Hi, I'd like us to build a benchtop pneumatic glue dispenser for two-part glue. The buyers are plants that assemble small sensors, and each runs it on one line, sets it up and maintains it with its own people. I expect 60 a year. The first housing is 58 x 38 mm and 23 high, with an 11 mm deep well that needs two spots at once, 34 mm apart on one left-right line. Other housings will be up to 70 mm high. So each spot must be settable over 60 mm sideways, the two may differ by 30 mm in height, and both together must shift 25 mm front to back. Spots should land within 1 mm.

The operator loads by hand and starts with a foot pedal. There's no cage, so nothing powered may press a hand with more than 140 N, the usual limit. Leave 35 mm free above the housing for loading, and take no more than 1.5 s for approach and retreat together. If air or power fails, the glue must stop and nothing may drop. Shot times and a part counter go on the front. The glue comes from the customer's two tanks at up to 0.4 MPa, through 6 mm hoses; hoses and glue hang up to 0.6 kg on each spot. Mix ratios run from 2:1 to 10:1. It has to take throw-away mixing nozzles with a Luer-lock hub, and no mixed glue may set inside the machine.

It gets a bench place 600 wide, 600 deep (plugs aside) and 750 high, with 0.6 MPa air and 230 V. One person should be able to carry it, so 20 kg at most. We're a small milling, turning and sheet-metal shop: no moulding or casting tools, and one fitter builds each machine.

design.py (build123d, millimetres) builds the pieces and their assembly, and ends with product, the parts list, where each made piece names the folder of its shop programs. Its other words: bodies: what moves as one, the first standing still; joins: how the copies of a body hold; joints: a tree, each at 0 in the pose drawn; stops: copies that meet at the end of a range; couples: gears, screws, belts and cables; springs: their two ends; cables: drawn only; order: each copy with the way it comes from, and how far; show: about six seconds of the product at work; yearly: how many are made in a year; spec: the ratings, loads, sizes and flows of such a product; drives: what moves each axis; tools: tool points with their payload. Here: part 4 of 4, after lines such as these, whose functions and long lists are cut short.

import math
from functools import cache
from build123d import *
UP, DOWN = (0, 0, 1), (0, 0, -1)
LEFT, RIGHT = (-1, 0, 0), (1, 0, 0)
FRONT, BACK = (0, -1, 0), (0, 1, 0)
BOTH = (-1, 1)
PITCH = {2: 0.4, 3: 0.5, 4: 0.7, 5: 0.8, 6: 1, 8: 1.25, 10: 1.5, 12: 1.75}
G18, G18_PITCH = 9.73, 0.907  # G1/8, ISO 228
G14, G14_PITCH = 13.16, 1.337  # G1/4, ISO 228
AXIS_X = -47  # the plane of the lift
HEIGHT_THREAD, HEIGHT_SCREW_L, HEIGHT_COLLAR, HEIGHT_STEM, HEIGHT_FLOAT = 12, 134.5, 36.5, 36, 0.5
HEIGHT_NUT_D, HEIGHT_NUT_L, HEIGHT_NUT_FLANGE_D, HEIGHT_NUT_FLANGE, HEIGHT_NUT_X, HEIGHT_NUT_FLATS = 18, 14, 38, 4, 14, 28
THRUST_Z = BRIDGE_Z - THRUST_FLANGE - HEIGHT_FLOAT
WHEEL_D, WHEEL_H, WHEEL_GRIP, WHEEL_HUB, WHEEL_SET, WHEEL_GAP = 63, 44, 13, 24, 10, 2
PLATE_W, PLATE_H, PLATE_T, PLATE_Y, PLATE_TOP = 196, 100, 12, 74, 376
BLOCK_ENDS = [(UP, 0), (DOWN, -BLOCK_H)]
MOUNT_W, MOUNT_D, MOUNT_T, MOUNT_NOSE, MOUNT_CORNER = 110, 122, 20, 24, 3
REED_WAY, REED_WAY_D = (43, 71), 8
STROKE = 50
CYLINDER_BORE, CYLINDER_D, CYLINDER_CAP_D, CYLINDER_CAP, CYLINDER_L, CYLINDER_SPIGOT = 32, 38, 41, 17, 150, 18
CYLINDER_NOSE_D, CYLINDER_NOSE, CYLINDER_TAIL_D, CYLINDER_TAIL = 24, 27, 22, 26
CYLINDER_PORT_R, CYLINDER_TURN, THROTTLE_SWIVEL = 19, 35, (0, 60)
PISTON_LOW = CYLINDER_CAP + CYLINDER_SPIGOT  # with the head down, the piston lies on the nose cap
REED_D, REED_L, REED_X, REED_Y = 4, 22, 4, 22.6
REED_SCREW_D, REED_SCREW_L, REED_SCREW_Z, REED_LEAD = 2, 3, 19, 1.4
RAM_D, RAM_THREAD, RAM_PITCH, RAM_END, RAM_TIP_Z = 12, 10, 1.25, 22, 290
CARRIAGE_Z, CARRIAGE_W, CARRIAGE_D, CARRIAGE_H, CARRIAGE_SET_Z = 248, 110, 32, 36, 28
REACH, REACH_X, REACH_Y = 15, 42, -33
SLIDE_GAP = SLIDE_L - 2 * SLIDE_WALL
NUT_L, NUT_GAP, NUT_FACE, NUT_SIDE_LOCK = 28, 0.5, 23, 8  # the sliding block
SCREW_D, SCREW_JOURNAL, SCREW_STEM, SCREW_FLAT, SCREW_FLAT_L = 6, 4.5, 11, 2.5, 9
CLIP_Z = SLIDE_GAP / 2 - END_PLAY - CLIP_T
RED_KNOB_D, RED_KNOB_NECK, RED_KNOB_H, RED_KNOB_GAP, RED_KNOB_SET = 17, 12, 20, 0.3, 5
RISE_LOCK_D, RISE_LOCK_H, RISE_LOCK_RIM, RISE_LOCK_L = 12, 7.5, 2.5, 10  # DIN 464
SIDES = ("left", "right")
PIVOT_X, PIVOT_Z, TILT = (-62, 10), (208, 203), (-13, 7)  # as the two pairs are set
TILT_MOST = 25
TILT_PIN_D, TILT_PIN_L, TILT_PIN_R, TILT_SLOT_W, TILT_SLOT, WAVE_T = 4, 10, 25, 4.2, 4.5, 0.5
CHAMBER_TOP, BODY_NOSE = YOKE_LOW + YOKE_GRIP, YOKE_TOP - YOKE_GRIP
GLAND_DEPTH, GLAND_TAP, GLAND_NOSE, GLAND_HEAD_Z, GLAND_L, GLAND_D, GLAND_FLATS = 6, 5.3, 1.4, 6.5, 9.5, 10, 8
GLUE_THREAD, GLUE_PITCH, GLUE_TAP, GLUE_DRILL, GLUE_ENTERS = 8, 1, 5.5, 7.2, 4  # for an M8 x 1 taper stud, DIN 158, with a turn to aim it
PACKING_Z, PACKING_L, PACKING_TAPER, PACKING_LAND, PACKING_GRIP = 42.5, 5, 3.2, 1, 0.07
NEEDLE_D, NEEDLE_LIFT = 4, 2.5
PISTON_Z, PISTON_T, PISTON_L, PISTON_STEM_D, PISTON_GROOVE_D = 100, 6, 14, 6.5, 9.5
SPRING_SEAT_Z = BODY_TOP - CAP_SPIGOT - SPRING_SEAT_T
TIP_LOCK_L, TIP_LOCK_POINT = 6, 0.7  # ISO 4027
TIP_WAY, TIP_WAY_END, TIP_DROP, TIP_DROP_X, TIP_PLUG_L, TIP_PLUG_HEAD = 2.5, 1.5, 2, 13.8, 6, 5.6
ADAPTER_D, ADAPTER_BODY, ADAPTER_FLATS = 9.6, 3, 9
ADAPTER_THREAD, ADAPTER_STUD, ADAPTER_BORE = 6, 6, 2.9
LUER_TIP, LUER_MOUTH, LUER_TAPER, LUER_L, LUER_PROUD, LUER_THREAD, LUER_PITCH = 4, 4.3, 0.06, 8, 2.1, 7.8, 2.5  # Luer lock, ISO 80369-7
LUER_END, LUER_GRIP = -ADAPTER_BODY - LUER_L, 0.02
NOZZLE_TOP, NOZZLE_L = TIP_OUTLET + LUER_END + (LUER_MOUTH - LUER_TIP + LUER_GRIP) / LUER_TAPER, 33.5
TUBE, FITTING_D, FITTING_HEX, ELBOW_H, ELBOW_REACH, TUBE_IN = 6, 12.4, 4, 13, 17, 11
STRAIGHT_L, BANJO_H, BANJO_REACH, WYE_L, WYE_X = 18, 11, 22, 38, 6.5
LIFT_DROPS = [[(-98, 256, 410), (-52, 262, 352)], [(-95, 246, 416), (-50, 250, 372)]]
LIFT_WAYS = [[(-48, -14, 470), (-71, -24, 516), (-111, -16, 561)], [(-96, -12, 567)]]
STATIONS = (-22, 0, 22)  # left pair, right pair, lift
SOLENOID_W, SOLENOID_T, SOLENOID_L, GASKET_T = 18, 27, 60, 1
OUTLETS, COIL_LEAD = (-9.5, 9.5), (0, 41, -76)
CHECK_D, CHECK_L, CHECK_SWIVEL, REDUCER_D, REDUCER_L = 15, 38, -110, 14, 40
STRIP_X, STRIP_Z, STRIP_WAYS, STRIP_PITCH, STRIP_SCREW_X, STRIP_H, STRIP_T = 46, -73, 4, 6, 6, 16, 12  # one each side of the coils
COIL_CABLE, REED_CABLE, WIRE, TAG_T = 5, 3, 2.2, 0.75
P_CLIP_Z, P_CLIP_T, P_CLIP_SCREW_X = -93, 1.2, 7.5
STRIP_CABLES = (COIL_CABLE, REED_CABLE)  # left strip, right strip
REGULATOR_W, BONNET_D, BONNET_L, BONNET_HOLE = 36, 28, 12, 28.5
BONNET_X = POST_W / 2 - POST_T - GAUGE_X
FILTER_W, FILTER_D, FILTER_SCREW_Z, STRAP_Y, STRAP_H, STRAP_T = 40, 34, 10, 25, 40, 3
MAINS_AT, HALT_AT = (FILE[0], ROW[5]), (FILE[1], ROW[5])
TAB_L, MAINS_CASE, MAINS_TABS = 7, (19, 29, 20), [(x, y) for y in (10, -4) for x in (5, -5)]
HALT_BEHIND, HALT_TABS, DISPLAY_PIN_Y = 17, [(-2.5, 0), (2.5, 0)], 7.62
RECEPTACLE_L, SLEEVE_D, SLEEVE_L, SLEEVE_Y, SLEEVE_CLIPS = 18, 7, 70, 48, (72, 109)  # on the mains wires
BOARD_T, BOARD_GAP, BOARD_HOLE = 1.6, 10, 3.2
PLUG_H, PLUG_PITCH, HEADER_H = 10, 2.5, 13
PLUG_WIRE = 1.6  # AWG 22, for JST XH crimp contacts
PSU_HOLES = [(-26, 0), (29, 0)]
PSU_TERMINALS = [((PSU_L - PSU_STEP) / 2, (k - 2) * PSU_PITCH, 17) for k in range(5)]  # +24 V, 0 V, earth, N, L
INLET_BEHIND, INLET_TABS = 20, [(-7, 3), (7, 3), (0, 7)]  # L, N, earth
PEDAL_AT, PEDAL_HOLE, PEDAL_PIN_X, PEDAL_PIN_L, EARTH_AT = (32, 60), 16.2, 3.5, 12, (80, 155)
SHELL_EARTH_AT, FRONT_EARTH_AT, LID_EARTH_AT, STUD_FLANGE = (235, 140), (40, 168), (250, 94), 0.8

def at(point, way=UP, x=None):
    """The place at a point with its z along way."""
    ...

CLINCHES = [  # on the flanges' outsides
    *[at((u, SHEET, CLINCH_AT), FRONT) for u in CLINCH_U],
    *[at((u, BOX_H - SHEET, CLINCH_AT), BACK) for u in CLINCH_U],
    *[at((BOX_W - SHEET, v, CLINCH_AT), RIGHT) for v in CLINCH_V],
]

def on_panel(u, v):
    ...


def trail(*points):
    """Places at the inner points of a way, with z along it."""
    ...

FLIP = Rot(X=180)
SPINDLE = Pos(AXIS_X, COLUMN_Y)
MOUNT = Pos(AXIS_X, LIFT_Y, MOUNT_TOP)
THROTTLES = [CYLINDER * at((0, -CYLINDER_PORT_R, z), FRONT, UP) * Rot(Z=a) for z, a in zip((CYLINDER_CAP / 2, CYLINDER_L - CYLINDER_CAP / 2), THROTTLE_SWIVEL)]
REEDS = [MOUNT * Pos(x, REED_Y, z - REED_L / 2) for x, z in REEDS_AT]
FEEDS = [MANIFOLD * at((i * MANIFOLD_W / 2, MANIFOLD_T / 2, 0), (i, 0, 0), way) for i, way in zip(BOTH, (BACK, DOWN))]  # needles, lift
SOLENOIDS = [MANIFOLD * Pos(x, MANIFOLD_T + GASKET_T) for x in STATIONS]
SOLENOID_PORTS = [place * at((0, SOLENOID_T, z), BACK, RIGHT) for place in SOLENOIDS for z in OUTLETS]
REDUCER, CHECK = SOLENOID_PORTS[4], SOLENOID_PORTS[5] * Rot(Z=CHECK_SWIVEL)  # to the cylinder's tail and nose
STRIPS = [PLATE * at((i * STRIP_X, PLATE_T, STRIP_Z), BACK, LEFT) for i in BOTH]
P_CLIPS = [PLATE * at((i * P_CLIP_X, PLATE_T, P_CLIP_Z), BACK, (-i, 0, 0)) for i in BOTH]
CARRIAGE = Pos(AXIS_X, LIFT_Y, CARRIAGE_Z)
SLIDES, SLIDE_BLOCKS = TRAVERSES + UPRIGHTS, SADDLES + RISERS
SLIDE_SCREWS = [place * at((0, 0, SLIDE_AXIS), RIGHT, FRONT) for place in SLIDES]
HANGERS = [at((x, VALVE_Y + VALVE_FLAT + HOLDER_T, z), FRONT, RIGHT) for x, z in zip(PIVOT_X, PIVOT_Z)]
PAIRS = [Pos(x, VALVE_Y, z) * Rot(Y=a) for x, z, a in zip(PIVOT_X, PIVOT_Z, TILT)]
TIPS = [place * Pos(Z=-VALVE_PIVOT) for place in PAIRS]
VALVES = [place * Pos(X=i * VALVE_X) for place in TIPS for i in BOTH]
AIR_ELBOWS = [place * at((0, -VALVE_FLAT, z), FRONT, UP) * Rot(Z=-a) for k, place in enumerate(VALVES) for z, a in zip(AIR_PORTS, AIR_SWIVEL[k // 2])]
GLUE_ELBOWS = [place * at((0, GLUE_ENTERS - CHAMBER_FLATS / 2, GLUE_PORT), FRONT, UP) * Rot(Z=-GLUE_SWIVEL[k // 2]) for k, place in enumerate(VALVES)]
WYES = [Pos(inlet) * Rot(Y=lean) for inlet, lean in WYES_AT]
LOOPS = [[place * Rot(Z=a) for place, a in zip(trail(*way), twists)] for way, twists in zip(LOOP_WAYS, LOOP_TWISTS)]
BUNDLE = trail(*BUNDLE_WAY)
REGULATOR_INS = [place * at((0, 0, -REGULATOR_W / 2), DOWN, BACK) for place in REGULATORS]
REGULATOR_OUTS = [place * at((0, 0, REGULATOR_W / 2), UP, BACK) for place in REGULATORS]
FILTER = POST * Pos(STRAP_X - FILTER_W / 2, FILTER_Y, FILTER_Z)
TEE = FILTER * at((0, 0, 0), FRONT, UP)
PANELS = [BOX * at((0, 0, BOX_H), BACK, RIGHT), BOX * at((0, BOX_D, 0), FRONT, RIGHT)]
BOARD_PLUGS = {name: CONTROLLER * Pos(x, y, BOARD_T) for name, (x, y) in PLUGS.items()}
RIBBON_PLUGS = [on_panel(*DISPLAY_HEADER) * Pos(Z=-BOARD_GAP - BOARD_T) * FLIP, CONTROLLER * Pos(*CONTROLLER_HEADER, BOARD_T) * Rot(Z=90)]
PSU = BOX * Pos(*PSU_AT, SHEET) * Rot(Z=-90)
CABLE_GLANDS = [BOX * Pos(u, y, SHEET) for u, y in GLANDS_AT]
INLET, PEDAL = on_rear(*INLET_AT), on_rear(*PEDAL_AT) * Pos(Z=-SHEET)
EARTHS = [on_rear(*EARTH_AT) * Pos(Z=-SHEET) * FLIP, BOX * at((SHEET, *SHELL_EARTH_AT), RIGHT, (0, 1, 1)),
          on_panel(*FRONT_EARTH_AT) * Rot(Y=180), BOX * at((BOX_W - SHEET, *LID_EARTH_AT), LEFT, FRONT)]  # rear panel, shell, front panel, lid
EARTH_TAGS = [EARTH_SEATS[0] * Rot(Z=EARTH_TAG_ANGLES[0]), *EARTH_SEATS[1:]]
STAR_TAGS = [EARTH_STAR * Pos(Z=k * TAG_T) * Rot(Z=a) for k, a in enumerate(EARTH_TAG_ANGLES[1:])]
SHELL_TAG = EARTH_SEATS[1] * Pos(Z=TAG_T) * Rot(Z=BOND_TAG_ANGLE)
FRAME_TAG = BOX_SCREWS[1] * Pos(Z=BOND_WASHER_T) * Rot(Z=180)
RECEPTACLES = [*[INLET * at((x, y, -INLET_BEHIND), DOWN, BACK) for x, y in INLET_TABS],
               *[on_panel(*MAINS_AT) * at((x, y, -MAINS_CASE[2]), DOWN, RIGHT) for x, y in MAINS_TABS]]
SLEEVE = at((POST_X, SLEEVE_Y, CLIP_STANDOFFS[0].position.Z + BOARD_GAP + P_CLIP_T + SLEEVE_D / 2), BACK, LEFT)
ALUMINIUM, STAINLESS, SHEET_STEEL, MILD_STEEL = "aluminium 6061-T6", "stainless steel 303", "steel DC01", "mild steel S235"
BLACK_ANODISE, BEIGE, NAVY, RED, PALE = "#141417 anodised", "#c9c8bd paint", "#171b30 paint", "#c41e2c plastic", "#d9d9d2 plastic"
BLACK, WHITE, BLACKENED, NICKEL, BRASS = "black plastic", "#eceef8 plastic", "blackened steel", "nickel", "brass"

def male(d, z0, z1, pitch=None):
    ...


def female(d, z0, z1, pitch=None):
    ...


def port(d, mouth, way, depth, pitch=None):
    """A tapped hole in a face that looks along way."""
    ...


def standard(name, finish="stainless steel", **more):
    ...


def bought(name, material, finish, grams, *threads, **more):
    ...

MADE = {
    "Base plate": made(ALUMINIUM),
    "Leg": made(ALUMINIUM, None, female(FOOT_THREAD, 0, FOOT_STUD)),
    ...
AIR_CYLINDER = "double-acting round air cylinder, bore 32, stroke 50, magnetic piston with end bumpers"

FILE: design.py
SPEED_CONTROLLER = "banjo speed controller G1/8, 6 mm tube, meter-out"
SOLENOID_VALVE = "manifold-mounted solenoid valve 5/2, spring return, G1/8, 24 V DC 3 W"
REGULATOR = "panel air regulator G1/4, 0.5 to 8 bar, relieving"
LIFT_REGULATOR = "low-range panel air regulator G1/4, 0.2 to 2 bar, relieving, inlet to 10 bar"
REGULATOR_THREADS = [port(G18, (0, -REGULATOR_W / 2, 0), FRONT, 9, G18_PITCH), *[port(G14, (0, 0, k * REGULATOR_W / 2), (0, 0, k), 8, G14_PITCH) for k in BOTH],
                     {**port(BONNET_D, (BONNET_X + BONNET_L, 0, 0), RIGHT, BONNET_L, 1.5), "male": True}]
GAUGE = "pressure gauge 40 with rear stem G1/8, 0 to 10 bar"
STOP_SWITCH = "latching push-button switch M12, normally closed, 3 A 30 V"
WORKPIECE = "customer's sensor housing"
ELBOW = {thread: f"swivel push-in elbow {thread} for 6 mm tube, 10 bar" for thread in ("M5", "G1/8", "G1/4")}
BRANCH_TEE = {thread: f"swivel push-in branch tee {thread} for 6 mm tube, 10 bar" for thread in ("G1/8", "G1/4")}
PILOT_CHECK = "screw-in pilot check valve G1/8 with meter-in throttle and bleed button, 6 mm tubes, 10 bar"
DIGIT = bought("seven-segment LED display, one digit of 0.56 inch, red, common cathode, on 3 mm socket strips", "PC", "#7d1622 plastic", 2)
WELD_STANDOFF = bought("tapped weld stud M3, 5 x 10", MILD_STEEL, "copper", 1.2, female(3, BOARD_GAP, 3))

BOUGHT = {
    "Leg screw": standard("ISO10642 M6x20"),
    "Foot pad": standard("FOOT 36x2", "black rubber"),
    "Nest dowel": standard("ISO2338 5x16"),
    "Nest screw": standard("ISO4762 M5x20"),
    "Nest pin": standard("ISO2338 5x35"),
    "Workpiece": bought(WORKPIECE, "PA6-GF30", BLACK, 25, prop=True),
    "Workpiece core": bought(WORKPIECE, ALUMINIUM, None, 5, prop=True),
    "Column screw": standard("ISO4762 M8x20"),
    "Bridge washer": standard("ISO7089 M10", BLACKENED),
    "Dome nut": standard("DIN1587 M10", "chrome"),
    "Thrust bush": bought("flanged sintered bush 10 x 16 x 10, flange 22 x 3", "sintered bronze", None, 12),
    "End washer": standard("ISO7089 M8"),
    "Handwheel": bought("star handwheel 63 with brass hub, bore 10", "bakelite", "#8e1420 plastic", 60, port(5, (0, WHEEL_HUB / 2, WHEEL_SET), BACK, 7)),
    "Handwheel set screw": standard("ISO4026 M5x8", BLACKENED),
    "Stop side screw": standard("ISO4762 M4x8"),
    "Footstep bush": bought("flanged sintered bush 8 x 12 x 8, flange 16 x 2", "sintered bronze", None, 4.5),
    "Block screw": standard("ISO4762 M4x40", BLACKENED),
    "Column bush": bought("polymer flanged plain bush 22 x 25 x 20", "acetal (POM)", "dark grey plastic", 3.5),
    "Keeper screw": standard("ISO4762 M4x8", BLACKENED),
    "Clamping lever": bought("adjustable clamping lever with brass-tipped M6 x 12 screw", "zinc", "black paint", 35, male(6, 0, -12)),
    "Mount screw": standard("ISO4762 M5x25"),
    "Height nut screw": standard("ISO4762 M4x12"),
    "Cylinder nose": bought(AIR_CYLINDER, ALUMINIUM, NAVY, 85, male(CYLINDER_NOSE_D, 0, -CYLINDER_NOSE, 1.5),
                            port(G18, (0, -CYLINDER_PORT_R, CYLINDER_CAP / 2), FRONT, 7, G18_PITCH)),
    "Cylinder barrel": bought(AIR_CYLINDER, ALUMINIUM, None, 105),
    "Cylinder tail": bought(AIR_CYLINDER, ALUMINIUM, NAVY, 90, port(G18, (0, -CYLINDER_PORT_R, CYLINDER_CAP / 2), FRONT, 7, G18_PITCH)),
    "Cylinder rod": bought(AIR_CYLINDER, "steel C45", "chrome", 180, male(RAM_THREAD, 0, RAM_END, RAM_PITCH)),
    "Cylinder nut": bought("cylinder nose nut M24 x 1.5", MILD_STEEL, "zinc steel", 20, female(CYLINDER_NOSE_D, 0, 6, 1.5)),
    "Speed controller stem": bought(SPEED_CONTROLLER, "brass C360", BRASS, 13, male(G18, 0, -6, G18_PITCH)),
    "Speed controller": bought(SPEED_CONTROLLER, "PBT-GF30", PALE, 4),
    "Reed switch": bought("reed switch for a 4 mm C slot, 24 V 50 mA, two-wire", "PA6", BLACK, 0.5, port(REED_SCREW_D, (0, REED_D / 2, REED_SCREW_Z), BACK, REED_D)),
    "Reed set screw": standard("ISO4026 M2x3"),
    "Housing circlip": bought("shaft circlip DIN 471 25 x 1.2, groove 23.9 x 1.3", "spring steel", BLACKENED, 2, flexible=True),
    "Guide bush": bought("oil-filled sintered bush ISO 2795, 14 x 20 x 20", "sintered bronze", None, 21),
    "Manifold screw": standard("ISO4762 M5x20"),
    "Silencer": bought("sintered exhaust silencer G1/8", "sintered bronze", None, 7, male(G18, 0, -6, G18_PITCH)),
    "Feed elbow stud": bought(ELBOW["G1/8"], "brass C360", NICKEL, 6, male(G18, 0, -6, G18_PITCH)),
    "Feed elbow": bought(ELBOW["G1/8"], "PBT-GF30", PALE, 4),
    "Feed tee stud": bought(BRANCH_TEE["G1/8"], "brass C360", NICKEL, 6, male(G18, 0, -6, G18_PITCH)),
    "Feed tee": bought(BRANCH_TEE["G1/8"], "PBT-GF30", PALE, 6),
    "Solenoid gasket": bought("port gasket of the solenoid valve", "rubber NBR", "black rubber", 1),
    "Solenoid valve": bought(SOLENOID_VALVE, ALUMINIUM, None, 58, *[port(G18, (0, SOLENOID_T, z), BACK, 8, G18_PITCH) for z in OUTLETS]),
    "Solenoid coil": bought(SOLENOID_VALVE, "PA6-GF30", BLACK, 63),
    "Solenoid screw": standard("ISO4762 M3x35"),
    "Solenoid fitting": bought("straight push-in fitting G1/8 for 6 mm tube", "brass C360", NICKEL, 8, male(G18, 0, -6, G18_PITCH)),
    "Pressure reducer": bought("screw-in air reducer G1/8, preset to 1 bar, free reverse flow, 6 mm tube", "brass C360", NICKEL, 25, male(G18, 0, -6, G18_PITCH)),
    "Pilot check valve stud": bought(PILOT_CHECK, "brass C360", NICKEL, 6, male(G18, 0, -6, G18_PITCH)),
    "Pilot check valve": bought(PILOT_CHECK, "PBT-GF30", PALE, 16),
    "Terminal strip": bought("screw terminal strip, 4 ways at 6 mm, 6 A", "PA6", WHITE, 7),
    "Strip screw": standard("ISO4762 M3x16"),
    "Coil cable clip": bought("P-clip for 5 mm cable", "PA6", BLACK, 0.4),
    "Sensor cable clip": bought("P-clip for 3 mm cable", "PA6", BLACK, 0.3),
    "Clip screw": standard("ISO4762 M3x8"),
    "Guide end screw": standard("ISO4762 M6x20"),
    "Guide set screw": standard("ISO4026 M8x8", BLACKENED),
    "Rod lock nut": standard("ISO4035 M10x1.25"),
    "Arm screw": standard("ISO4762 M5x16"),
    "Reach washer": standard("ISO7089 M5"),
    "Reach screw": standard("ISO4762 M5x12"),
    "Rod screw": standard("ISO4762 M3x8", BLACKENED),
    "E-clip": standard("DIN6799 5", BLACKENED, flexible=True),
    "Red knob": bought("fluted knob 17 with brass hub, bore 6", "ABS", RED, 6, port(3, (0, RED_KNOB_NECK / 2, RED_KNOB_SET), BACK, 3)),
    "Knob set screw": standard("ISO4026 M3x3", BLACKENED),
    "Traverse screw": standard("ISO4762 M4x12"),
    "Upright screw": standard("ISO10642 M3x12", BLACKENED),
    "Traverse lock": bought("knurled screw M3 x 6, head 8", "brass C360", BRASS, 1.5, male(3, 0, -6)),
    "Rise lock": bought("high knurled screw DIN 464 M3 x 10, head 12", "brass C360", BRASS, 4, male(3, 0, -RISE_LOCK_L)),
    "Gib screw": bought("knurled screw M3 x 12, head 8", "brass C360", BRASS, 2, male(3, 0, -12)),  # takes out the play; set once, with thread locker
    "Hanger screw": standard("ISO10642 M3x12", BLACKENED),
    "Tilt pin": standard("ISO2338 4x10"),
    "Pivot washer": standard("DIN137 M5"),  # a wave washer: its friction keeps a pair's tilt while the screw is eased
    "Pivot screw": standard("ISO4762 M5x20"),
    "Valve screw": standard("ISO7380 M4x8"),
    "Stroke lock nut": standard("ISO4035 M5x0.5"),
    "Piston seal": standard("ORING 9x1.5", "black rubber", material="rubber NBR"),
    "Rod seal": standard("ORING 4x1.5", "black rubber", material="rubber NBR"),
    "Cap seal": standard("ORING 12x1.5", "black rubber", material="rubber NBR"),
    "Stroke seal": standard("ORING 4x1.5", "black rubber", material="rubber NBR"),
    "Seat seal": standard("ORING 6.5x1.5", "black rubber", material="rubber EPDM"),
    "Spigot seal": standard("ORING 4x1", "black rubber", material="rubber EPDM"),
    "Nozzle seal": standard("ORING 6x1", "black rubber", material="rubber EPDM"),
    "Cap washer": standard("ISO7089 M4"),
    "Air elbow stud": bought(ELBOW["M5"], "brass C360", NICKEL, 2.5, male(5, 0, -3.5)),
    "Air elbow": bought(ELBOW["M5"], "PBT-GF30", PALE, 4),
    "Glue elbow": bought("compression elbow with M8 x 1 taper stud and thread sealant, for 6 mm hose", "brass C360", BRASS, 20, male(GLUE_THREAD, 0, 8, GLUE_PITCH)),
    "Tip plug": bought("nylon countersunk screw DIN 963 M3 x 6 with sealing patch", "PA6", WHITE, 0.05, male(3, (3 - TIP_PLUG_HEAD) / 2, -TIP_PLUG_L)),
    "Tip lock": bought("cone-point set screw ISO 4027 M3 x 6", "stainless steel 304", None, 0.2, male(3, 0, (3 - TIP_LOCK_POINT) / 2 - TIP_LOCK_L)),
    "Cannula": bought("blunt stainless cannula 14 G, heavy wall, 2.11 x 25", "stainless steel 304", None, 0.3),
    "Luer adapter": bought("nylon male Luer-lock adapter ISO 80369-7 with M6 stud", "PA6", WHITE, 0.6, male(ADAPTER_THREAD, 0, ADAPTER_STUD),
                           female(LUER_THREAD, LUER_END + LUER_PROUD, -ADAPTER_BODY, LUER_PITCH)),
    "Nozzle": bought("disposable static mixing nozzle with a female Luer-lock hub", "PP", WHITE, 0.4),
    "Y splitter": bought("push-in Y union for 6 mm tube", "PBT-GF30", PALE, 9),
    "Loop tie": bought("cable tie 4.8 wide", "PA6", WHITE, 0.2, flexible=True),
    "Bundle tie": bought("cable tie 2.5 wide", "PA6", WHITE, 0.2, flexible=True),
    "Post screw": standard("ISO4762 M6x14"),
    "Regulator": bought(REGULATOR, "aluminium A380", "dark grey paint", 110, *REGULATOR_THREADS),
    "Lift regulator": bought(LIFT_REGULATOR, "aluminium A380", "dark grey paint", 110, *REGULATOR_THREADS),
    "Regulator nut": bought("fluted ring nut M28 x 1.5", "acetal (POM)", BLACK, 4, female(BONNET_D, 0, 8, 1.5)),
    "Regulator knob": bought(REGULATOR, "acetal (POM)", BLACK, 12),
    "Lift regulator knob": bought(LIFT_REGULATOR, "acetal (POM)", BLACK, 12),
    "Gauge": bought(GAUGE, "ABS", BLACK, 50, male(G18, 0, -8, G18_PITCH)),
    "Gauge dial": bought(GAUGE, ALUMINIUM, "#d5d9e6 paint", 1.5),
    "Gauge pointer": bought(GAUGE, ALUMINIUM, "black paint", 0.1),
    "Gauge window": bought(GAUGE, "PC", "clear", 1.2),
    "Regulator elbow stud": bought(ELBOW["G1/4"], "brass C360", NICKEL, 11, male(G14, 0, -6, G14_PITCH)),
    "Regulator elbow": bought(ELBOW["G1/4"], "PBT-GF30", PALE, 4),
    "Air filter": bought("air filter G1/4, 5 micron, with venting shut-off", "aluminium A380", "dark grey paint", 130,
                         port(G14, (0, 0, 0), FRONT, 8, G14_PITCH), port(G14, (0, FILTER_D, 0), BACK, 8, G14_PITCH)),
    "Filter screw": standard("ISO4762 M4x45", BLACKENED),
    "Supply fitting": bought("straight push-in fitting G1/4 for 8 mm tube", "brass C360", NICKEL, 15, male(G14, 0, -6, G14_PITCH)),
    "Tee stud": bought(BRANCH_TEE["G1/4"], "brass C360", NICKEL, 11, male(G14, 0, -6, G14_PITCH)),
    "Tee": bought(BRANCH_TEE["G1/4"], "PBT-GF30", PALE, 6),
    "Box screw": standard("ISO4762 M6x10"),
    "Clinch nut": standard("CLINCH M3", "zinc steel"),
    "Case screw": standard("ISO7380 M3x5"),
    "Standoff": WELD_STANDOFF,
    "Board screw": standard("ISO7380 M3x6"),
    "Counter display": DIGIT,
    "Timer display": DIGIT,
    "Lamp": bought("red LED 3 mm 5 mA on a spacer", "PC", "#6b5a58 plastic", 0.3),
    "Lamp bezel": bought("push-in bezel for a 3 mm lamp", "ABS", "chrome", 0.3),
    "Potentiometer": bought("upright board potentiometer 9 mm, 10k linear, bush M7, D shaft 15", "zinc", None, 6, male(7, 0, 5, 0.75)),
    "Potentiometer nut": bought("panel nut M7 x 0.75", MILD_STEEL, "zinc steel", 0.7, female(7, 0, 2, 0.75)),
    "Panel knob": bought("push-on pointer knob 14.5 for a 6 mm D shaft", "ABS", BLACK, 1.5),
    "Toggle switch": bought("miniature board toggle switch, bush M6, 3 A 30 V", "brass C360", "chrome", 4.5, male(6, 0, 7, 0.75)),
    "Toggle nut": bought("panel nut M6 x 0.75", "brass C360", "chrome", 0.6, female(6, 0, 2, 0.75)),
    "Mains switch": bought("two-pole mains toggle switch, bush M12, 10 A 250 V", "bakelite", BRASS, 28, male(12, 0, 10, 1)),
    "Stop switch": bought(STOP_SWITCH, "brass C360", "black paint", 9, male(12, 0, -10, 1)),
    "Stop button": bought(STOP_SWITCH, "ABS", BLACK, 0.7),
    "Switch nut": bought("panel nut M12 x 1", "brass C360", BRASS, 1.2, female(12, 0, 2.5, 1)),
    "Ribbon plug": bought("keyed box header with ribbon plug, 20 ways", "PBT-GF30", "dark grey plastic", 5),
    "Two-way plug": bought("JST XH header with plug, 2 ways, 3 A", "PA6", WHITE, 0.5),
    "Four-way plug": bought("JST XH header with plug, 4 ways, 3 A", "PA6", WHITE, 0.8),
    "Power supply": bought("enclosed power supply 24 V 50 W, 2.2 A, 99 x 82 x 30", "aluminium 5052-H32", None, 230, *[port(3, (x, y, 0), DOWN, 3.5) for x, y in PSU_HOLES]),
    "Supply screw": standard("ISO7380 M3x4"),
    "Coil cable gland": bought("cable gland M12 x 1.5 for 5 mm cable", "PA6", BLACK, 4, male(12, 0, -6, 1.5)),
    "Sensor cable gland": bought("cable gland M12 x 1.5 for 3 mm cable", "PA6", BLACK, 4, male(12, 0, -6, 1.5)),
    "Cable gland nut": bought("gland lock nut M12 x 1.5", "PA6", BLACK, 0.5, female(12, 0, 4, 1.5)),
    "Mains inlet": bought("IEC 60320 C14 mains inlet with fuse T1A, 250 V", "PA6", BLACK, 16),
    "Inlet clinch nut": standard("CLINCH M3", "zinc steel"),
    "Inlet screw": standard("ISO7380 M3x8"),
    "Pedal socket": bought("GX16 panel connector, 2 pins, 5 A", "zinc", "chrome", 11, male(16, 0, 11.5, 1)),
    "Pedal socket nut": bought("panel nut M16 x 1", "brass C360", "chrome", 2.5, female(16, 0, 3, 1)),
    "Earth stud": bought("weld stud ISO 13918 PT M4 x 12", MILD_STEEL, "copper", 1.2, male(4, STUD_FLANGE, 12)),
    "Earth washer": bought("toothed lock washer DIN 6798 for M4", "spring steel", "zinc steel", 0.2),
    "Earth tag": bought("insulated ring terminal for an M4 earth stud, 1 mm2", "copper", "zinc steel", 0.7),
    "Earth nut": standard("ISO4032 M4"),
    "Frame earth washer": bought("toothed lock washer DIN 6798 for M6", "spring steel", "zinc steel", 0.4),
    "Frame earth tag": bought("insulated ring terminal for an M6 earth screw, 1 mm2", "copper", "zinc steel", 1),
    "Mains receptacle": bought("fully insulated crimp receptacle for a 4.8 x 0.8 tab, 10 A 250 V", "PA6", RED, 0.6),
    "Mains sleeve": bought("silicone insulating sleeve 6 x 0.5, 4 kV", "silicone", "black rubber", 0.8),
    "Sleeve standoff": WELD_STANDOFF,
    "Sleeve clip": bought("P-clip for 7 mm cable", "PA6", BLACK, 0.5),
    "Sleeve screw": standard("ISO4762 M3x8"),
}


# ---------------------------------------------------------------- bodies and joints


def one(*names, k=0):
    """Copy k of each name."""
    return [f"{name}-{k + 1}" for name in names]


def some(count, *names, k=0):
    """Set k of so many copies of each name."""
    return [f"{name}-{k * count + n + 1}" for name in names for n in range(count)]


def spot(place, z=0):
    return [round(v, 3) for v in (place * Pos(Z=z)).position]


def way_of(place):
    return [round(v, 6) for v in place.z_axis.direction]


def joint(name, kind, base, moves, place, span, **more):
    return {"name": name, "type": kind, "on": base, "moves": moves, "at": spot(place), "axis": way_of(place), "range": span, **more}


def slide_parts(k):
    return one("Slide frame", k=k) + some(2, "Slide rod", k=k) + some(4, "Rod screw", k=k)


def valve_parts(k):
    return one("Valve yoke", "Valve body", "Fluid chamber", "Valve seat", "Packing", "Packing spring", "Return spring", "Valve cap", "Stroke screw",
               "Stroke lock nut", "Rod seal", "Cap seal", "Stroke seal", "Seat seal", "Spigot seal", "Tip lock", "Cap washer", "Glue elbow",
               k=k) + some(2, "Lock ring", "Gland", "Valve screw", "Air elbow stud", "Air elbow", k=k)


BODIES = {
    "frame": one("Base plate"),
    "height screw": one("Height screw", "Handwheel", "Handwheel set screw", "End washer"),
    "slider": one("Back plate", "Clamping lever", "Cylinder mount", "Height nut", "Cylinder nose", "Cylinder barrel", "Cylinder tail", "Cylinder nut",
                  "Manifold", "Feed elbow stud", "Feed elbow", "Feed tee stud", "Feed tee", "Pressure reducer", "Pilot check valve stud",
                  "Pilot check valve", "Coil cable clip", "Sensor cable clip")
    + some(2, "Column block", "Height nut screw", "Speed controller stem", "Speed controller", "Reed switch", "Reed set screw", "Bush housing",
           "Housing circlip", "Manifold screw", "Silencer", "Terminal strip", "Clip screw", "Bundle tie")
    + some(3, "Solenoid gasket", "Solenoid valve", "Solenoid coil") + some(4, "Column bush", "Mount screw", "Guide bush", "Solenoid fitting", "Strip screw")
    + some(6, "Solenoid screw") + some(8, "Block screw", "Keeper screw"),
    "head": one("Carriage", "Cylinder rod", "Rod coupling", "Rod lock nut", "Arm") + some(4, "Arm screw")
    + some(2, "Guide rod", "Guide end screw", "Guide set screw", "Reach washer", "Reach screw", "Loop tie"),
    "cross bar": one("Cross bar") + some(8, "Traverse screw") + slide_parts(0) + slide_parts(1),
}
JOINTS, STOPS, COUPLES, SPRINGS = [], [], [], []


def stopped(entry, low, high):
    JOINTS.append(entry)
    STOPS.extend({"joint": entry["name"], "at": end, "between": pair} for end, pair in zip(entry["range"], (low, high)))


def screw_slide(name, base, moves, place, span, pitch, pair, lock, low, high):
    """A slide, and the right-handed screw that winds it."""
    ratio = -pitch / 360
    JOINTS.append(joint(f"{name} knob", "hinge", base, f"{name} screw", place, sorted(round(end / ratio, 1) for end in span)))
    stopped(joint(name, "slide", base, moves, place, span, holds_by=lock), low, high)
    COUPLES.append({"follows": name, "drive": f"{name} knob", "ratio": ratio, "between": pair})


HEIGHT_RANGE = [THRUST_Z - HEIGHT_SCREW_L - PLATE_TOP + HEIGHT_NUT_FLANGE, THRUST_Z - HEIGHT_COLLAR - PLATE_TOP - HEIGHT_NUT_L]
screw_slide("height", "frame", "slider", SPINDLE * Pos(Z=PLATE_TOP), HEIGHT_RANGE, PITCH[HEIGHT_THREAD], one("Height nut", "Height screw"),
            ["Clamping lever-1", "Column-2"], one("Height nut", "End washer"), one("Height nut", "Height screw"))
# The stroke ends on the cylinder's own caps, so the handwheel sets the nozzles' height one to one, and the reed switches stay true.
stopped(joint("lift", "slide", "slider", "head", CARRIAGE, [0, STROKE]), one("Cylinder rod", "Cylinder nose"), one("Cylinder rod", "Cylinder tail"))
stopped(joint("reach", "slide", "head", "cross bar", at((AXIS_X, REACH_Y, CARRIAGE_Z), FRONT), [-REACH, REACH], holds_by=one("Cross bar", "Arm")),
        one("Cross bar", "Reach screw"), one("Cross bar", "Reach screw"))

for s, side in enumerate(SIDES):
    for k, name, base, moves, lock in ((s, "traverse", "cross bar", f"{side} saddle", [f"Traverse lock-{s + 1}", f"Slide rod-{3 * s + 1}"]),
                                       (s + 2, "rise", f"{side} saddle", f"{side} hanger", [f"Rise lock-{s + 1}", f"Slide rod-{s + 6}"])):
        now = (SLIDES[k].inverse() * SLIDE_BLOCKS[k]).position.X
        span = [round(end - now, 2) for end in ((NUT_L - SLIDE_GAP) / 2, CLIP_Z - NUT_L / 2)]
        BODIES[f"{side} {name} screw"] = one("Slide screw", "E-clip", "Red knob", "Knob set screw", k=k)
        screw_slide(f"{side} {name}", base, moves, SLIDE_SCREWS[k], span, PITCH[SCREW_D], one("Slide block", "Slide screw", k=k), lock,
                    one("Slide block", "Slide frame", k=k), one("Slide block", "E-clip", k=k))
    BODIES[f"{side} saddle"] = one("Slide block", "Traverse lock", k=s) + some(4, "Upright screw", k=s) + slide_parts(s + 2)
    BODIES[f"{side} hanger"] = (one("Slide block", k=s + 2) + one("Hanger", "Rise lock", "Gib screw", "Tilt pin", "Pivot washer", "Pivot screw", k=s)
                                + some(4, "Hanger screw", k=s))
    BODIES[f"{side} pair"] = (one("Valve holder", "Tip block", "Cannula", "Nozzle seal", "Luer adapter", "Nozzle", k=s) + some(2, "Tip plug", "Y splitter", k=s)
                              + valve_parts(2 * s) + valve_parts(2 * s + 1))
    stopped(joint(f"{side} tilt", "hinge", f"{side} hanger", f"{side} pair", HANGERS[s] * FLIP, sorted([-TILT[s], BOTH[s] * TILT_MOST - TILT[s]]),
                  holds_by=one("Valve holder", "Hanger", k=s)), one("Valve holder", "Tilt pin", k=s), one("Valve holder", "Tilt pin", k=s))
NEEDLES = [f"needle {k + 1}" for k in range(len(VALVES))]
for k, name in enumerate(NEEDLES):
    pair = f"{SIDES[k // 2]} pair"
    BODIES[name] = one("Needle", "Valve piston", "Piston seal", k=k)
    stopped(joint(name, "slide", pair, name, VALVES[k] * Pos(Z=PISTON_Z), [0, NEEDLE_LIFT]),
            one("Needle", "Valve seat", k=k), one("Valve piston", "Stroke screw", k=k))
    for spring, body, low, high in (("Return spring", name, PISTON_Z + PISTON_T, SPRING_SEAT_Z),
                                    ("Packing spring", pair, PACKING_Z + PACKING_L, CHAMBER_TOP - GLAND_DEPTH)):
        SPRINGS.append({"copy": f"{spring}-{k + 1}", "from": [body, spot(VALVES[k], low)], "to": [pair, spot(VALVES[k], high)]})

# Settings are made with the head up; a pair moves inward once the other is wound out of its way.
for entry in JOINTS:
    side, *rest = entry["name"].split()
    if side not in ("lift", "needle"):
        entry["after"] = {"lift": STROKE}
    if side in SIDES and rest[0] != "rise":
        entry["after"][f"{SIDES[1 - SIDES.index(side)]} traverse knob"] = -40 * 360


# ---------------------------------------------------------------- tubes and wires


def cable(d, finish, *way):
    """A cable through (body, place or point): it runs along each place's z, and into the last against it."""
    stations = [where for _, where in way]
    stations[-1] *= FLIP
    free = [None, *trail(*[p.position if isinstance(p, Location) else p for p in stations]), None]
    places = [p if isinstance(p, Location) else q for p, q in zip(stations, free)]
    return {"d": d, "finish": finish, "through": [[body, spot(p), way_of(p)] for (body, _), p in zip(way, places)]}


def by(body, *stations):
    return [(body, where) for where in stations]


def mouth(place, height=ELBOW_H, reach=ELBOW_REACH):
    """Where the tube leaves an elbow."""
    return place * at((reach - 2, 0, height), RIGHT)


def outlet(k):
    """Where tube k leaves its fitting, the reducer or the pilot check valve."""
    return SOLENOID_PORTS[k] * Pos(Z=[*[STRAIGHT_L] * 4, REDUCER_L, CHECK_L][k] - 2)


def arch(k):
    """Tube k's way in the bundle, down to its solenoid valve."""
    station, j = divmod(k, 2)
    way = [place * Pos((station - 1) * TUBE, BOTH[j] * TUBE / 2) for place in BUNDLE]
    return by("slider", *(way if station < len(SIDES) else way[:-1] + LIFT_DROPS[j]), outlet(k))


def terminal(s, n, j):
    """Way n of terminal strip s, counted from its inner end, from below or above."""
    return STRIPS[s] * at((BOTH[s] * (STRIP_WAYS / 2 - 0.5 - n) * STRIP_PITCH, j * STRIP_H / 2, 5), (0, j, 0))


def pin(name, n=0):
    return BOARD_PLUGS[name] * Pos(n * PLUG_PITCH / 2, 0, PLUG_H)


def tab(place, point, behind):
    return place * at((*point, -behind), DOWN)


def wire(colour, *stations, d=WIRE):
    return cable(d, f"{colour} plastic", *by("frame", *stations))


def reed_lead(place, i, j):
    """Lead j of switch i, down through the mount; the inner lead of each goes to their common terminal."""
    place *= Pos(X=j * REED_LEAD / 2)
    passage = [MOUNT * Pos(REED_WAY) * at(((i + j / 2) * REED_LEAD, 0, z), DOWN) for z in (4, -MOUNT_T - 4)]
    return cable(REED_LEAD, "grey plastic", *by("slider", place * FLIP, place * at((0, 6, -14), (0, 0.6, -0.8)), *passage, terminal(1, 1 + (i + j) // 2, 1)))


def through_clip(s):
    return [P_CLIPS[s] * at((0, 0, P_CLIP_T + STRIP_CABLES[s] / 2), (0, BOTH[s], 0)), terminal(s, STRIP_WAYS - 1, -1)]


def through_sleeve(i, j):
    """One of the four mains wires, from the sleeve's front to its back."""
    return [SLEEVE * Pos(i * WIRE / 2, j * WIRE / 2, z) for z in (0, SLEEVE_L)]


def through_gland(k):
    return [CABLE_GLANDS[k] * Pos(Z=z) * FLIP for z in (24, -10)]


TUBES = []
for k, wye in enumerate(WYES):
    s, j = divmod(k, 2)
    pair, shift = f"{SIDES[s]} pair", Pos(X=BOTH[j] * TUBE / 2)
    TUBES.append(cable(TUBE, "clear", (pair, wye * Pos(Z=-TUBE_IN)), (pair, wye * Pos(Z=2)), ("head", LOOPS[s][0] * shift), ("slider", LOOPS[s][1] * shift), *arch(k)))
    TUBES += [cable(TUBE, "clear", *by(pair, wye * at((i * WYE_X, 0, TUBE_IN - WYE_L), DOWN), mouth(AIR_ELBOWS[4 * s + 2 * n + j]))) for n, i in enumerate(BOTH)]
TUBES += [cable(TUBE, "clear", *by("slider", mouth(THROTTLES[j], BANJO_H, BANJO_REACH), *LIFT_WAYS[j]), *arch(5 - j)) for j in range(2)]
TUBES += [cable(TUBE, BLACK, *by("slider", mouth(FEEDS[1] * Rot(Z=180)), (0, 132, 402), (-20, 155, 426), (-38, 176, 404), mouth(CHECK, reach=BANJO_REACH)))]
TUBES += [
    cable(TUBE, BLACK, *by("frame", mouth(TEE * Rot(Z=180)), FILTER * at((0, -ELBOW_H, -42), DOWN), mouth(REGULATOR_INS[0]))),
    cable(TUBE, BLACK, *by("frame", mouth(TEE), FILTER * at((0, -42, 44), FRONT), mouth(REGULATOR_INS[1]))),
    cable(TUBE, BLACK, *by("frame", mouth(REGULATOR_OUTS[0]), (112, 158, 176), (87, 182, 195), (55, 198, 225)),
          *by("slider", (-30, 220, 250), (-90, 205, 298), mouth(FEEDS[0]))),
    cable(TUBE, BLACK, *by("frame", mouth(REGULATOR_OUTS[1]), (158, 164, 322), (194, 186, 304), (178, 218, 266), (125, 250, 232), (70, 222, 226)),
          *by("slider", at((36, 136, 292), (-2, -1, 2)), mouth(FEEDS[1]))),
]

INLET_LEADS, MAINS_LEADS = ([place * Pos(Z=RECEPTACLE_L) for place in places] for places in (RECEPTACLES[:3], RECEPTACLES[3:]))
PSU_LEADS = [PSU * Pos(p) for p in PSU_TERMINALS]
EARTH_LEADS, STAR_LEADS, BOND_LEADS = ([place * at((17, 0, 1.65), RIGHT) for place in tags] for tags in (EARTH_TAGS, STAR_TAGS, (SHELL_TAG, FRAME_TAG)))
WIRES = [
    *[wire(colour, MAINS_LEADS[n], *through_sleeve(BOTH[n], 1), (140 - 8 * n, 160, 436), INLET_LEADS[n]) for n, colour in enumerate(("brown", "blue"))],
    *[wire(colour, MAINS_LEADS[2 + n], *through_sleeve(BOTH[n], -1), at((131 - 9 * n, 149, 399), BACK), PSU_LEADS[4 - n])
      for n, colour in enumerate(("brown", "blue"))],
    wire("green", INLET_LEADS[2], (135, 221, 482), (138, 234, 494), (140, 256, 494), EARTH_LEADS[0]),
    wire("green", STAR_LEADS[0], (112, 245, 485), (114, 190, 440), PSU_LEADS[2]),
    wire("green", STAR_LEADS[1], (90, 256, 540), (66, 238, 538), EARTH_LEADS[1]),
    wire("green", STAR_LEADS[2], (82, 256, 490), (66, 245, 420), (63, 190, 386), (63, 20, 386), (65, -16, 388), EARTH_LEADS[2]),
    wire("green", STAR_LEADS[3], (160, 240, 498), (152, 160, 502), (150, 100, 492), (170, 100, 470), EARTH_LEADS[3]),  # slack to lay the lid aside
    wire("green", BOND_LEADS[0], (62, 204, 440), (62, 150, 392), (68, 128, 378), BOND_LEADS[1]),
    wire("green", PSU_LEADS[1], (100, 155, 412), (118, 156, 412), PSU_LEADS[2]),  # earths the 0 V
    *[wire(colour, PSU_LEADS[n], pin("supply", BOTH[n]), d=PLUG_WIRE) for n, colour in enumerate(("red", "black"))],
    *[wire("orange", tab(on_panel(*HALT_AT), HALT_TABS[n], HALT_BEHIND + TAB_L), pin("stop", i), d=PLUG_WIRE) for n, i in enumerate(BOTH)],
    *[wire("white", tab(PEDAL, (i * PEDAL_PIN_X, 0), PEDAL_PIN_L), (106 - 2 * i, 165, 470), pin("pedal", i), d=PLUG_WIRE) for i in BOTH],
    cable(1, "grey plastic", *by("frame", RIBBON_PLUGS[0] * Pos(Z=HEADER_H), (104, 30, 455), RIBBON_PLUGS[1] * Pos(Z=HEADER_H))),
    cable(COIL_CABLE, "black rubber", *by("frame", pin("coils"), *through_gland(0), (172, 72, 322), (163, 145, 290), (125, 170, 268)),
          *by("slider", (50, 165, 228), (-40, 140, 212), (-92, 104, 236), *through_clip(0))),
    cable(REED_CABLE, "grey plastic", *by("frame", pin("reeds"), *through_gland(1), (145, 150, 332), (98, 150, 306)),
          *by("slider", (58, 144, 296), (14, 116, 252), *through_clip(1))),
    *[cable(3.5, "black rubber", *by("slider", place * at(COIL_LEAD, DOWN), (STATIONS[n] / 2 - 68, 135, 238), terminal(0, 2 - n, -1)))
      for n, place in enumerate(SOLENOIDS)],
    *[reed_lead(place, i, j) for i, place in zip(BOTH, REEDS) for j in BOTH],
]


# ---------------------------------------------------------------- order of assembly


def put(copies, way=None, travel=40):
    """A step; way is a direction, or a place whose z is the direction."""
    step = {"put": [copies] if isinstance(copies, str) else copies}
    return step if way is None else {**step, "from": way_of(way) if isinstance(way, Location) else list(way), "travel": travel}


def in_turn(copies, way, travel=40):
    return [put(copy, way, travel) for copy in copies]


def group(name, way, travel, *steps):
    """Built aside, then fitted as one."""
    return [{"group": name, "steps": list(steps)}, put(f"@{name}", way, travel)]


def valve_steps(k):
    top, tip = VALVES[k], VALVES[k] * FLIP
    return [
        put(one("Valve yoke", k=k)),
        *group(f"body {k + 1}", top, 30, put(one("Valve body", k=k)), *in_turn(one("Rod seal", k=k) + one("Gland", "Lock ring", k=2 * k + 1), tip)),
        *group(f"chamber {k + 1}", tip, 30, put(one("Fluid chamber", k=k)),
               *in_turn(one("Packing", "Packing spring", k=k) + one("Gland", "Lock ring", k=2 * k), top),
               *group(f"seat {k + 1}", tip, 30, put(one("Valve seat", k=k)), put(one("Seat seal", k=k), top), put(one("Spigot seal", k=k), tip))),
        *group(f"piston {k + 1}", top, 120, put(one("Valve piston", k=k)), put(one("Needle", k=k), tip), put(one("Piston seal", k=k), top)),
        *in_turn(one("Return spring", "Cap washer", k=k), top),
        *group(f"cap {k + 1}", top, 30, put(one("Valve cap", k=k)), put(one("Cap seal", k=k), tip), put(one("Stroke seal", k=k), tip)),
        *group(f"stroke screw {k + 1}", top, 30, put(one("Stroke screw", k=k)), put(one("Stroke lock nut", k=k), tip)),
        *[put(one("Air elbow stud", "Air elbow", k=2 * k + j), FRONT) for j in range(2)],
    ]


def slide_steps(k):
    knob, heel = SLIDE_SCREWS[k], SLIDE_SCREWS[k] * FLIP
    return [
        *group(f"block {k + 1}", FRONT, 30, put(one("Slide block", k=k)), put(some(2, "Slide rod", k=k), knob, 110)),
        put(some(2, "Rod screw", k=2 * k), heel, 15),
        put(some(2, "Rod screw", k=2 * k + 1), knob, 15),
        put(one("Slide screw", k=k), knob, 120),
        put(one("E-clip", k=k), FRONT),
        *group(f"knob {k + 1}", knob, 20, put(one("Red knob", k=k)), put(one("Knob set screw", k=k), BACK, 10)),
    ]


def side_steps(s):
    return [
        *group(f"{SIDES[s]} slides", FRONT, 40, put(one("Slide frame", k=s)), *slide_steps(s), put(one("Traverse lock", k=s), UP),
               put(one("Slide frame", k=s + 2), FRONT), put(some(4, "Upright screw", k=s), FRONT), *slide_steps(s + 2),
               *group(f"hanger {s + 1}", FRONT, 40, put(one("Hanger", k=s)), put(one("Tilt pin", k=s), FRONT)),
               put(some(4, "Hanger screw", k=s), FRONT), put(one("Gib screw", k=s), FRONT), put(one("Rise lock", k=s), (BOTH[s], 0, 0))),
        put(some(4, "Traverse screw", k=s), BACK),
    ]


def pair_steps(s):
    tip, name = PAIRS[s] * FLIP, f"{SIDES[s]} valves"
    return [
        {"group": name, "steps": [
            put(one("Valve holder", k=s)),
            *[step for k in (2 * s, 2 * s + 1) for step in group(f"valve {k + 1}", FRONT, 60, *valve_steps(k))],
            put(some(4, "Valve screw", k=s), BACK),  # tightened after the tip locks
            *group(f"{SIDES[s]} tip", tip, 20, put(one("Tip block", k=s)), *in_turn(one("Cannula", "Nozzle seal", "Luer adapter", "Nozzle", k=s), tip, 60),
                   *[put(f"Tip plug-{2 * s + n + 1}", PAIRS[s] * Rot(Y=90 * i)) for n, i in enumerate(BOTH)]),
            put(some(2, "Tip lock", k=s), BACK)]},
        {"put": [f"@{name}"], "path": [[0, -TILT_SLOT, 0], [0, -64, 48]]},
        *in_turn(one("Pivot washer", "Pivot screw", k=s), FRONT, 60),
        put(some(2, "Glue elbow", k=s), FRONT),
    ]


def clinch_steps(k):
    return [put(some(2, "Clinch nut", k=3 * k + n), PANELS[k] * CLINCHES[2 * n] * FLIP, 5) for n in range(3)]


def earth_steps(k, *more):
    return in_turn([*one("Earth washer", "Earth tag", k=k), *more, *one("Earth nut", k=k)], EARTHS[k], 20)


def case_screws(n):
    return [put(some(2, "Case screw", k=3 * k + n), panel * CLINCHES[2 * n], 10) for k, panel in enumerate(PANELS)]


# Welds and clinch nuts come before the powder coat, and the work is loaded in use, with the head up
# The threads of the needles, and the fixed screws of slider and head, get thread locker.
ORDER = [
    put("Base plate-1"),
    put(some(4, "Leg"), DOWN), put(some(4, "Leg screw"), UP), put(some(4, "Foot"), DOWN), put(some(4, "Foot pad"), DOWN),
    put(some(2, "Nest dowel"), UP), *group("nest", UP, 40, put("Nest-1"), put("Nest pin-1", DOWN)), put(some(2, "Nest screw"), DOWN),
    put([*some(2, "Column"), "Stop post-1"], UP), put(some(3, "Column screw"), DOWN),
    *group("footstep", UP, 40, put("Stop extension-1"), put("Footstep bush-1", UP)), put("Stop side screw-1", RIGHT), put("End washer-1", UP),
    *group("slider", UP, 300,
           put("Cylinder mount-1"), put("Height nut-1", DOWN), put(some(2, "Height nut screw"), DOWN),
           put(one("Cylinder nose", "Cylinder barrel", "Cylinder tail", "Cylinder rod"), UP, 120),
           *in_turn(one("Cylinder nut", "Rod lock nut"), DOWN, 100),
           *[step for k in range(2) for step in group(f"housing {k + 1}", UP, 50, put(one("Bush housing", k=k)), *in_turn(some(2, "Guide bush", k=k), DOWN, 60))],
           put(some(2, "Housing circlip"), DOWN),
           put("Height screw-1", UP, 70),
           *group("back plate", DOWN, 60,
                  put("Back plate-1"), put(some(2, "Column block"), BACK), put(some(8, "Block screw"), BACK, 50),
                  put(some(4, "Column bush")[::2], UP), put(some(4, "Column bush")[1::2], DOWN),
                  *[put(some(2, "Keeper screw", k=k), BLOCK_ENDS[k % 2][0]) for k in range(4)],
                  put(some(2, "Terminal strip"), BACK), put(some(4, "Strip screw"), BACK),
                  put(one("Coil cable clip", "Sensor cable clip"), BACK), put(some(2, "Clip screw"), BACK)),
           put(some(4, "Mount screw"), UP),
           *group("carriage", DOWN, 170, put("Carriage-1"), put(some(2, "Guide rod"), UP), put(some(2, "Guide set screw"), FRONT), put("Rod coupling-1", DOWN, 60)),
           put("Arm-1", DOWN), put(some(4, "Arm screw") + some(2, "Guide end screw"), DOWN),
           *group("manifold", BACK, 60,
                  put("Manifold-1"), put(some(2, "Silencer"), LEFT),
                  put(one("Feed elbow stud", "Feed elbow"), LEFT), put(one("Feed tee stud", "Feed tee"), RIGHT),
                  put(some(3, "Solenoid gasket"), BACK),
                  *[step for k in range(2) for step in group(f"solenoid {k + 1}", BACK, 60, put(one("Solenoid valve", "Solenoid coil", k=k)),
                                                             put(some(2, "Solenoid fitting", k=k), BACK))],
                  *group("solenoid 3", BACK, 60, put(one("Solenoid valve", "Solenoid coil", k=2)),
                         put(one("Pilot check valve stud", "Pilot check valve"), BACK), put("Pressure reducer-1", BACK)),
                  put(some(6, "Solenoid screw"), BACK)),
           put(some(2, "Manifold screw"), BACK),
           *[put(one("Speed controller stem", "Speed controller", k=k), THROTTLES[k]) for k in range(2)],
           put(some(2, "Reed switch"), UP, 140), put(some(2, "Reed set screw"), BACK, 10)),
    put("Clamping lever-1", BACK),
    *group("bridge", UP, 110, put("Bridge-1"), put("Thrust bush-1", DOWN)),
    put(some(2, "Bridge washer"), UP), put(some(2, "Dome nut"), UP), put("Handwheel-1", UP, 80), put("Handwheel set screw-1", BACK),
    *group("cross bar", FRONT, 80, put("Cross bar-1"), *side_steps(0), *side_steps(1)),
    put(some(2, "Reach washer"), UP), put(some(2, "Reach screw"), UP),
    put(one("Workpiece", "Workpiece core"), UP),
    *pair_steps(0), *pair_steps(1),
    *group("post", RIGHT, 150,
           put("Post-1"), put([*some(2, "Post plate"), "Filter strap-1"], BACK, 60),
           *[step for k, copy in enumerate(one("Regulator", "Lift regulator")) for step in (
               {"group": f"regulator {k + 1}", "steps": [put(copy),
                                                         put(one("Regulator elbow stud", "Regulator elbow", k=k + 2), REGULATOR_INS[k]),
                                                         put(one("Regulator elbow stud", "Regulator elbow", k=k), REGULATOR_OUTS[k])]},
               {"put": [f"@regulator {k + 1}"], "path": [[-BONNET_L - 0.5, 0, 0], [0, 60, 0]]})],
           put(some(2, "Regulator nut"), RIGHT), put(one("Regulator knob", "Lift regulator knob"), RIGHT),
           *[put(one("Gauge", "Gauge dial", "Gauge pointer", "Gauge window", k=k), FRONT) for k in range(2)],
           *group("filter", LEFT, 50, put("Air filter-1"), put(one("Tee stud", "Tee"), FRONT), put("Supply fitting-1", BACK)),
           put(some(2, "Filter screw"), LEFT, 50),
           *group("box", UP, 40,
                  put("Box shell-1"), put("Floor doubler-1", FRONT, 200), put([*some(4, "Standoff", k=1), "Earth stud-2"], RIGHT),
                  put(some(2, "Sleeve standoff"), UP), *earth_steps(1, "Earth tag-9"),
                  put(one("Coil cable gland", "Sensor cable gland"), UP, 20), put(some(2, "Cable gland nut"), DOWN),
                  put("Power supply-1", BACK, 130), put(some(2, "Supply screw"), DOWN)),
           *in_turn(one("Frame earth washer", "Frame earth tag"), UP, 20), put(some(4, "Box screw"), UP, 20),
           *group("sleeve", UP, 20, put("Mains sleeve-1"), put("Sleeve clip-1", FRONT), put("Sleeve clip-2", BACK)), put(some(2, "Sleeve screw"), UP, 20),
           *group("controller", RIGHT, 130, put("Controller board-1"), put(["Ribbon plug-2", *some(3, "Two-way plug"), *some(2, "Four-way plug")], RIGHT)),
           put(some(4, "Board screw", k=1), RIGHT),
           *group("front panel", FRONT, 40,
                  put("Front panel-1"), put([*some(4, "Standoff"), "Earth stud-3"], BACK), *clinch_steps(0), *earth_steps(2),
                  put(some(5, "Lamp bezel"), FRONT),
                  put(one("Stop switch", "Stop button"), FRONT), put("Switch nut-2", BACK), put("Mains switch-1", BACK), put("Switch nut-1", FRONT),
                  put(some(7, "Mains receptacle")[3:], BACK),
                  *group("display", BACK, 50, put("Display board-1"), put("Ribbon plug-1", BACK),
                         *in_turn(some(5, "Counter display") + some(6, "Timer display"), FRONT),
                         put([*some(5, "Lamp"), *some(6, "Potentiometer"), *some(8, "Toggle switch")], FRONT)),
                  put(some(4, "Board screw"), BACK), put(some(6, "Potentiometer nut") + some(8, "Toggle nut"), FRONT), put(some(6, "Panel knob"), FRONT)),
           *group("rear panel", BACK, 40,
                  put("Rear panel-1"), *clinch_steps(1), put(some(2, "Inlet clinch nut"), FRONT), put("Earth stud-1", FRONT),
                  put("Mains inlet-1", BACK), put(some(2, "Inlet screw"), BACK), put(some(3, "Mains receptacle"), FRONT),
                  put("Pedal socket-1", FRONT), put("Pedal socket nut-1", BACK),
                  *earth_steps(0), *in_turn([*some(4, "Earth tag", k=1), "Earth nut-5"], FRONT)),
           *case_screws(0), *case_screws(1),
           *group("lid", RIGHT, 40, put("Box lid-1"), put("Earth stud-4", LEFT), *earth_steps(3)), *case_screws(2)),
    put("Frame earth washer-2", DOWN), put(some(4, "Post screw"), DOWN),
    *in_turn(some(4, "Y splitter")[::-1], FRONT),
    {"put": some(2, "Loop tie", "Bundle tie"), "in_place": "tied"},
]

NOZZLE_Z = NOZZLE_TOP - NOZZLE_L

product = {
    "name": "Benchtop two-component glue dispenser",
    "yearly": 60,
    "pieces": {**{name: {"folder": name.lower().replace(" ", "_"), **entry} for name, entry in MADE.items()}, **BOUGHT},
    "bodies": BODIES,
    "joins": [
        *[[*one("Foot pad", "Foot", k=k), "glue"] for k in range(4)],
        *[[copy, "Base plate-1", "press"] for copy in some(2, "Nest dowel")],
        ["Workpiece-1", "Nest-1", "rests"],
        ["Nest pin-1", "Nest-1", "press"],
        *[[*one("Tilt pin", "Hanger", k=k), "press"] for k in range(2)],
        *[[*one("Cannula", "Tip block", k=k), "press"] for k in range(2)],
        *[[*one("Nozzle", "Luer adapter", k=k), "press"] for k in range(2)],  # the Luer cone, which the lugs draw tight
        ["Thrust bush-1", "Bridge-1", "press"],
        ["Footstep bush-1", "Stop extension-1", "press"],
        *[[f"Column bush-{k + 1}", f"Column block-{k // 2 + 1}", "press"] for k in range(4)],
        *[[f"Guide bush-{k + 1}", f"Bush housing-{k // 2 + 1}", "press"] for k in range(4)],
        *[[copy, "Cylinder mount-1", "glue"] for copy in some(2, "Bush housing")],  # retaining compound, which sets with the rods in place
        *[[*one("Housing circlip", "Bush housing", k=k), "snap"] for k in range(2)],
        *[[*one("E-clip", "Slide screw", k=k), "snap"] for k in range(4)],
        *[[*one(f"{name} stud", name, k=k), "snap"]
          for name, count in (("Air elbow", 8), ("Feed elbow", 1), ("Feed tee", 1), ("Pilot check valve", 1), ("Regulator elbow", 4), ("Tee", 1))
          for k in range(count)],
        *[[*one(f"{name} knob", name), "snap"] for name in ("Regulator", "Lift regulator")],
        *[[*one(*pair, k=k), "press"] for pair in (("Gauge dial", "Gauge"), ("Gauge pointer", "Gauge dial"), ("Gauge window", "Gauge")) for k in range(2)],
        *[[copy, "Post-1", "weld"] for copy in [*some(2, "Post plate"), "Filter strap-1"]],
        *[[copy, sheet, "weld"] for k, sheet in enumerate(one("Front panel", "Box shell")) for copy in some(4, "Standoff", k=k)],
        *[[copy, sheet, "press"] for k, sheet in enumerate(one("Front panel", "Rear panel")) for copy in some(6, "Clinch nut", k=k)],
        *[[copy, "Rear panel-1", "press"] for copy in some(2, "Inlet clinch nut")],
        *[[copy, sheet, "weld"] for copy, sheet in zip(some(4, "Earth stud"), one("Rear panel", "Box shell", "Front panel", "Box lid"))],
        ["Floor doubler-1", "Box shell-1", "weld"],
        *[[copy, "Floor doubler-1", "weld"] for copy in some(2, "Sleeve standoff")],
        *[[copy, "Mains sleeve-1", "clamp"] for copy in some(2, "Sleeve clip")],
        *[[copy, "Mains inlet-1" if k < len(INLET_TABS) else "Mains switch-1", "press"]  # their spring rolls grip the metal tabs
          for k, copy in enumerate(some(7, "Mains receptacle"))],
        *[[copy, "Front panel-1", "press"] for copy in some(5, "Lamp bezel")],
        *[[*one("Panel knob", "Potentiometer", k=k), "press"] for k in range(6)],
        *[[copy, "Display board-1", "solder"] for copy in ["Ribbon plug-1", *some(5, "Counter display"), *some(6, "Timer display"), *some(5, "Lamp"),
                                                           *some(6, "Potentiometer"), *some(8, "Toggle switch")]],
        *[[copy, "Controller board-1", "solder"] for copy in ["Ribbon plug-2", *some(3, "Two-way plug"), *some(2, "Four-way plug")]],
    ],
    "joints": JOINTS,
    "stops": STOPS,
    "couples": COUPLES,
    "springs": SPRINGS,
    # Lift: the rod side of a 32 bore at 0.2 MPa, where its regulator's range ends.
    # Needles: the rod side of a 12 bore at 0.5 MPa, and at 0.6 MPa; the return spring takes 31 N of it.
    "drives": [{"joint": "lift", "by": one("Cylinder barrel", "Cylinder rod"), "rated": 138, "peak": 138, "speed": 100},
               *[{"joint": name, "by": one("Valve body", "Valve piston", k=k), "rated": 50, "peak": 60, "speed": 100} for k, name in enumerate(NEEDLES)]],
    "tools": [{"on": f"Nozzle-{s + 1}", "at": spot(place, NOZZLE_Z), "payload_kg": 0.6} for s, place in enumerate(TIPS)],
    # Mains, 230 V 0.2 A: fused inlet, two-pole toggle, power supply; insulated receptacles and a clipped sleeve keep it from the 24 V wires.
    # Earth: inlet to the rear panel's stud, and from there a wire each to power supply, shell, front panel and lid; from the shell to the frame.
    # The supply's 0 V is earthed, so that a fault from the mains blows the fuse.
    # 24 V, 2.2 A from the power supply, 0.5 A used: through the "supply" plug to the controller board.
    # 24 V for the coils, 0.38 A: from that rail through the stop button ("stop" plug).
    # The stop button drops all three coils: the needles shut, and the head returns up, off the work. It vents no air; the filter's shut-off does.
    # 5 V, 1 A from the controller's converter, 0.35 A used: processor, and through the ribbon the display board.
    # Three solenoid coils, 0.125 A each: a MOSFET with a flyback diode each, "coils" plug, black four-core cable, left terminal strip.
    # Two reed switches: an optocoupler each, "reeds" plug, grey cable, right terminal strip. Pedal: optocoupler, "pedal" plug, GX16 socket.
    # Air: filter, tee, two regulators (each fed from below), manifold. At rest the solenoid valves hold the needles shut and the head up.
    # If the air is shut off or fails, springs shut the needles and the cylinder's upper side vents. The pilot check valve, which the lift's
    # supply holds open, then shuts the rod side alone: the head can't fall, can be lifted by hand, and is let down with the bleed button.
    # Glue: the user's two pressure tanks, with their own regulator, feed the glue elbows at one pressure of up to 0.4 MPa, so that neither
    # part can drive the other back. In each pair the left valve gives resin, the right one hardener. The hardener runs through the cannula,
    # which ends 2 beyond the Luer cone, so that the two first meet inside the throw-away nozzle; its end is wiped at each change.
    # Ratio: the stroke screw of the freer part sets how far its metering pin stays in the orifice; 0.01 of lift changes the flow by 2 to 3%.
    # Each part's shot is weighed with the nozzle off and the other tank's cock shut.
    "cables": TUBES + WIRES,
    "order": ORDER,
    "show": [
        {"move": {"lift": STROKE}, "seconds": 1},
        {"move": {"left traverse knob": -15 * 360, "right traverse knob": -15 * 360, "left rise knob": -10 * 360, "right rise knob": -10 * 360,
                  "left tilt": -6, "right tilt": 10, "height knob": -6 * 360, "reach": 8}, "seconds": 1.2},
        {"move": {"left traverse knob": 0, "right traverse knob": 0, "left rise knob": 0, "right rise knob": 0,
                  "left tilt": 0, "right tilt": 0, "height knob": 0, "reach": 0}, "seconds": 1.2},
        {"move": {"lift": 0}, "seconds": 0.8},
        {"move": dict.fromkeys(NEEDLES, NEEDLE_LIFT), "seconds": 0.3},
        {"light": True, "seconds": 0.6},
        {"move": dict.fromkeys(NEEDLES, 0), "seconds": 0.3},
        {"move": {"lift": STROKE}, "seconds": 0.8},
        {"move": {"lift": 0}, "seconds": 0.8},
    ],
    "spec": {
        "grams": 15500,
        "volts": 230,
        "watts": 15,
        "loads": [{"on": "Cylinder nose-1", "newtons": 525, "way": list(DOWN), "at": spot(MOUNT, PISTON_LOW)},  # the head, and 0.6 MPa if regulator and reducer fail
                  {"in": "Manifold-1", "bar": 6}, {"in": "Valve body-1", "bar": 6}, {"in": "Fluid chamber-1", "bar": 4}, {"in": "Tip block-1", "bar": 4}],
        "flows": [{"of": "glue", "bar": 4, "in": spot(GLUE_ELBOWS[k], 4), "out": spot(TIPS[k // 2], NOZZLE_Z + 8),
                   "open": {name: NEEDLE_LIFT}, "shut": {name: 0}} for k, name in enumerate(NEEDLES)],
    },
}
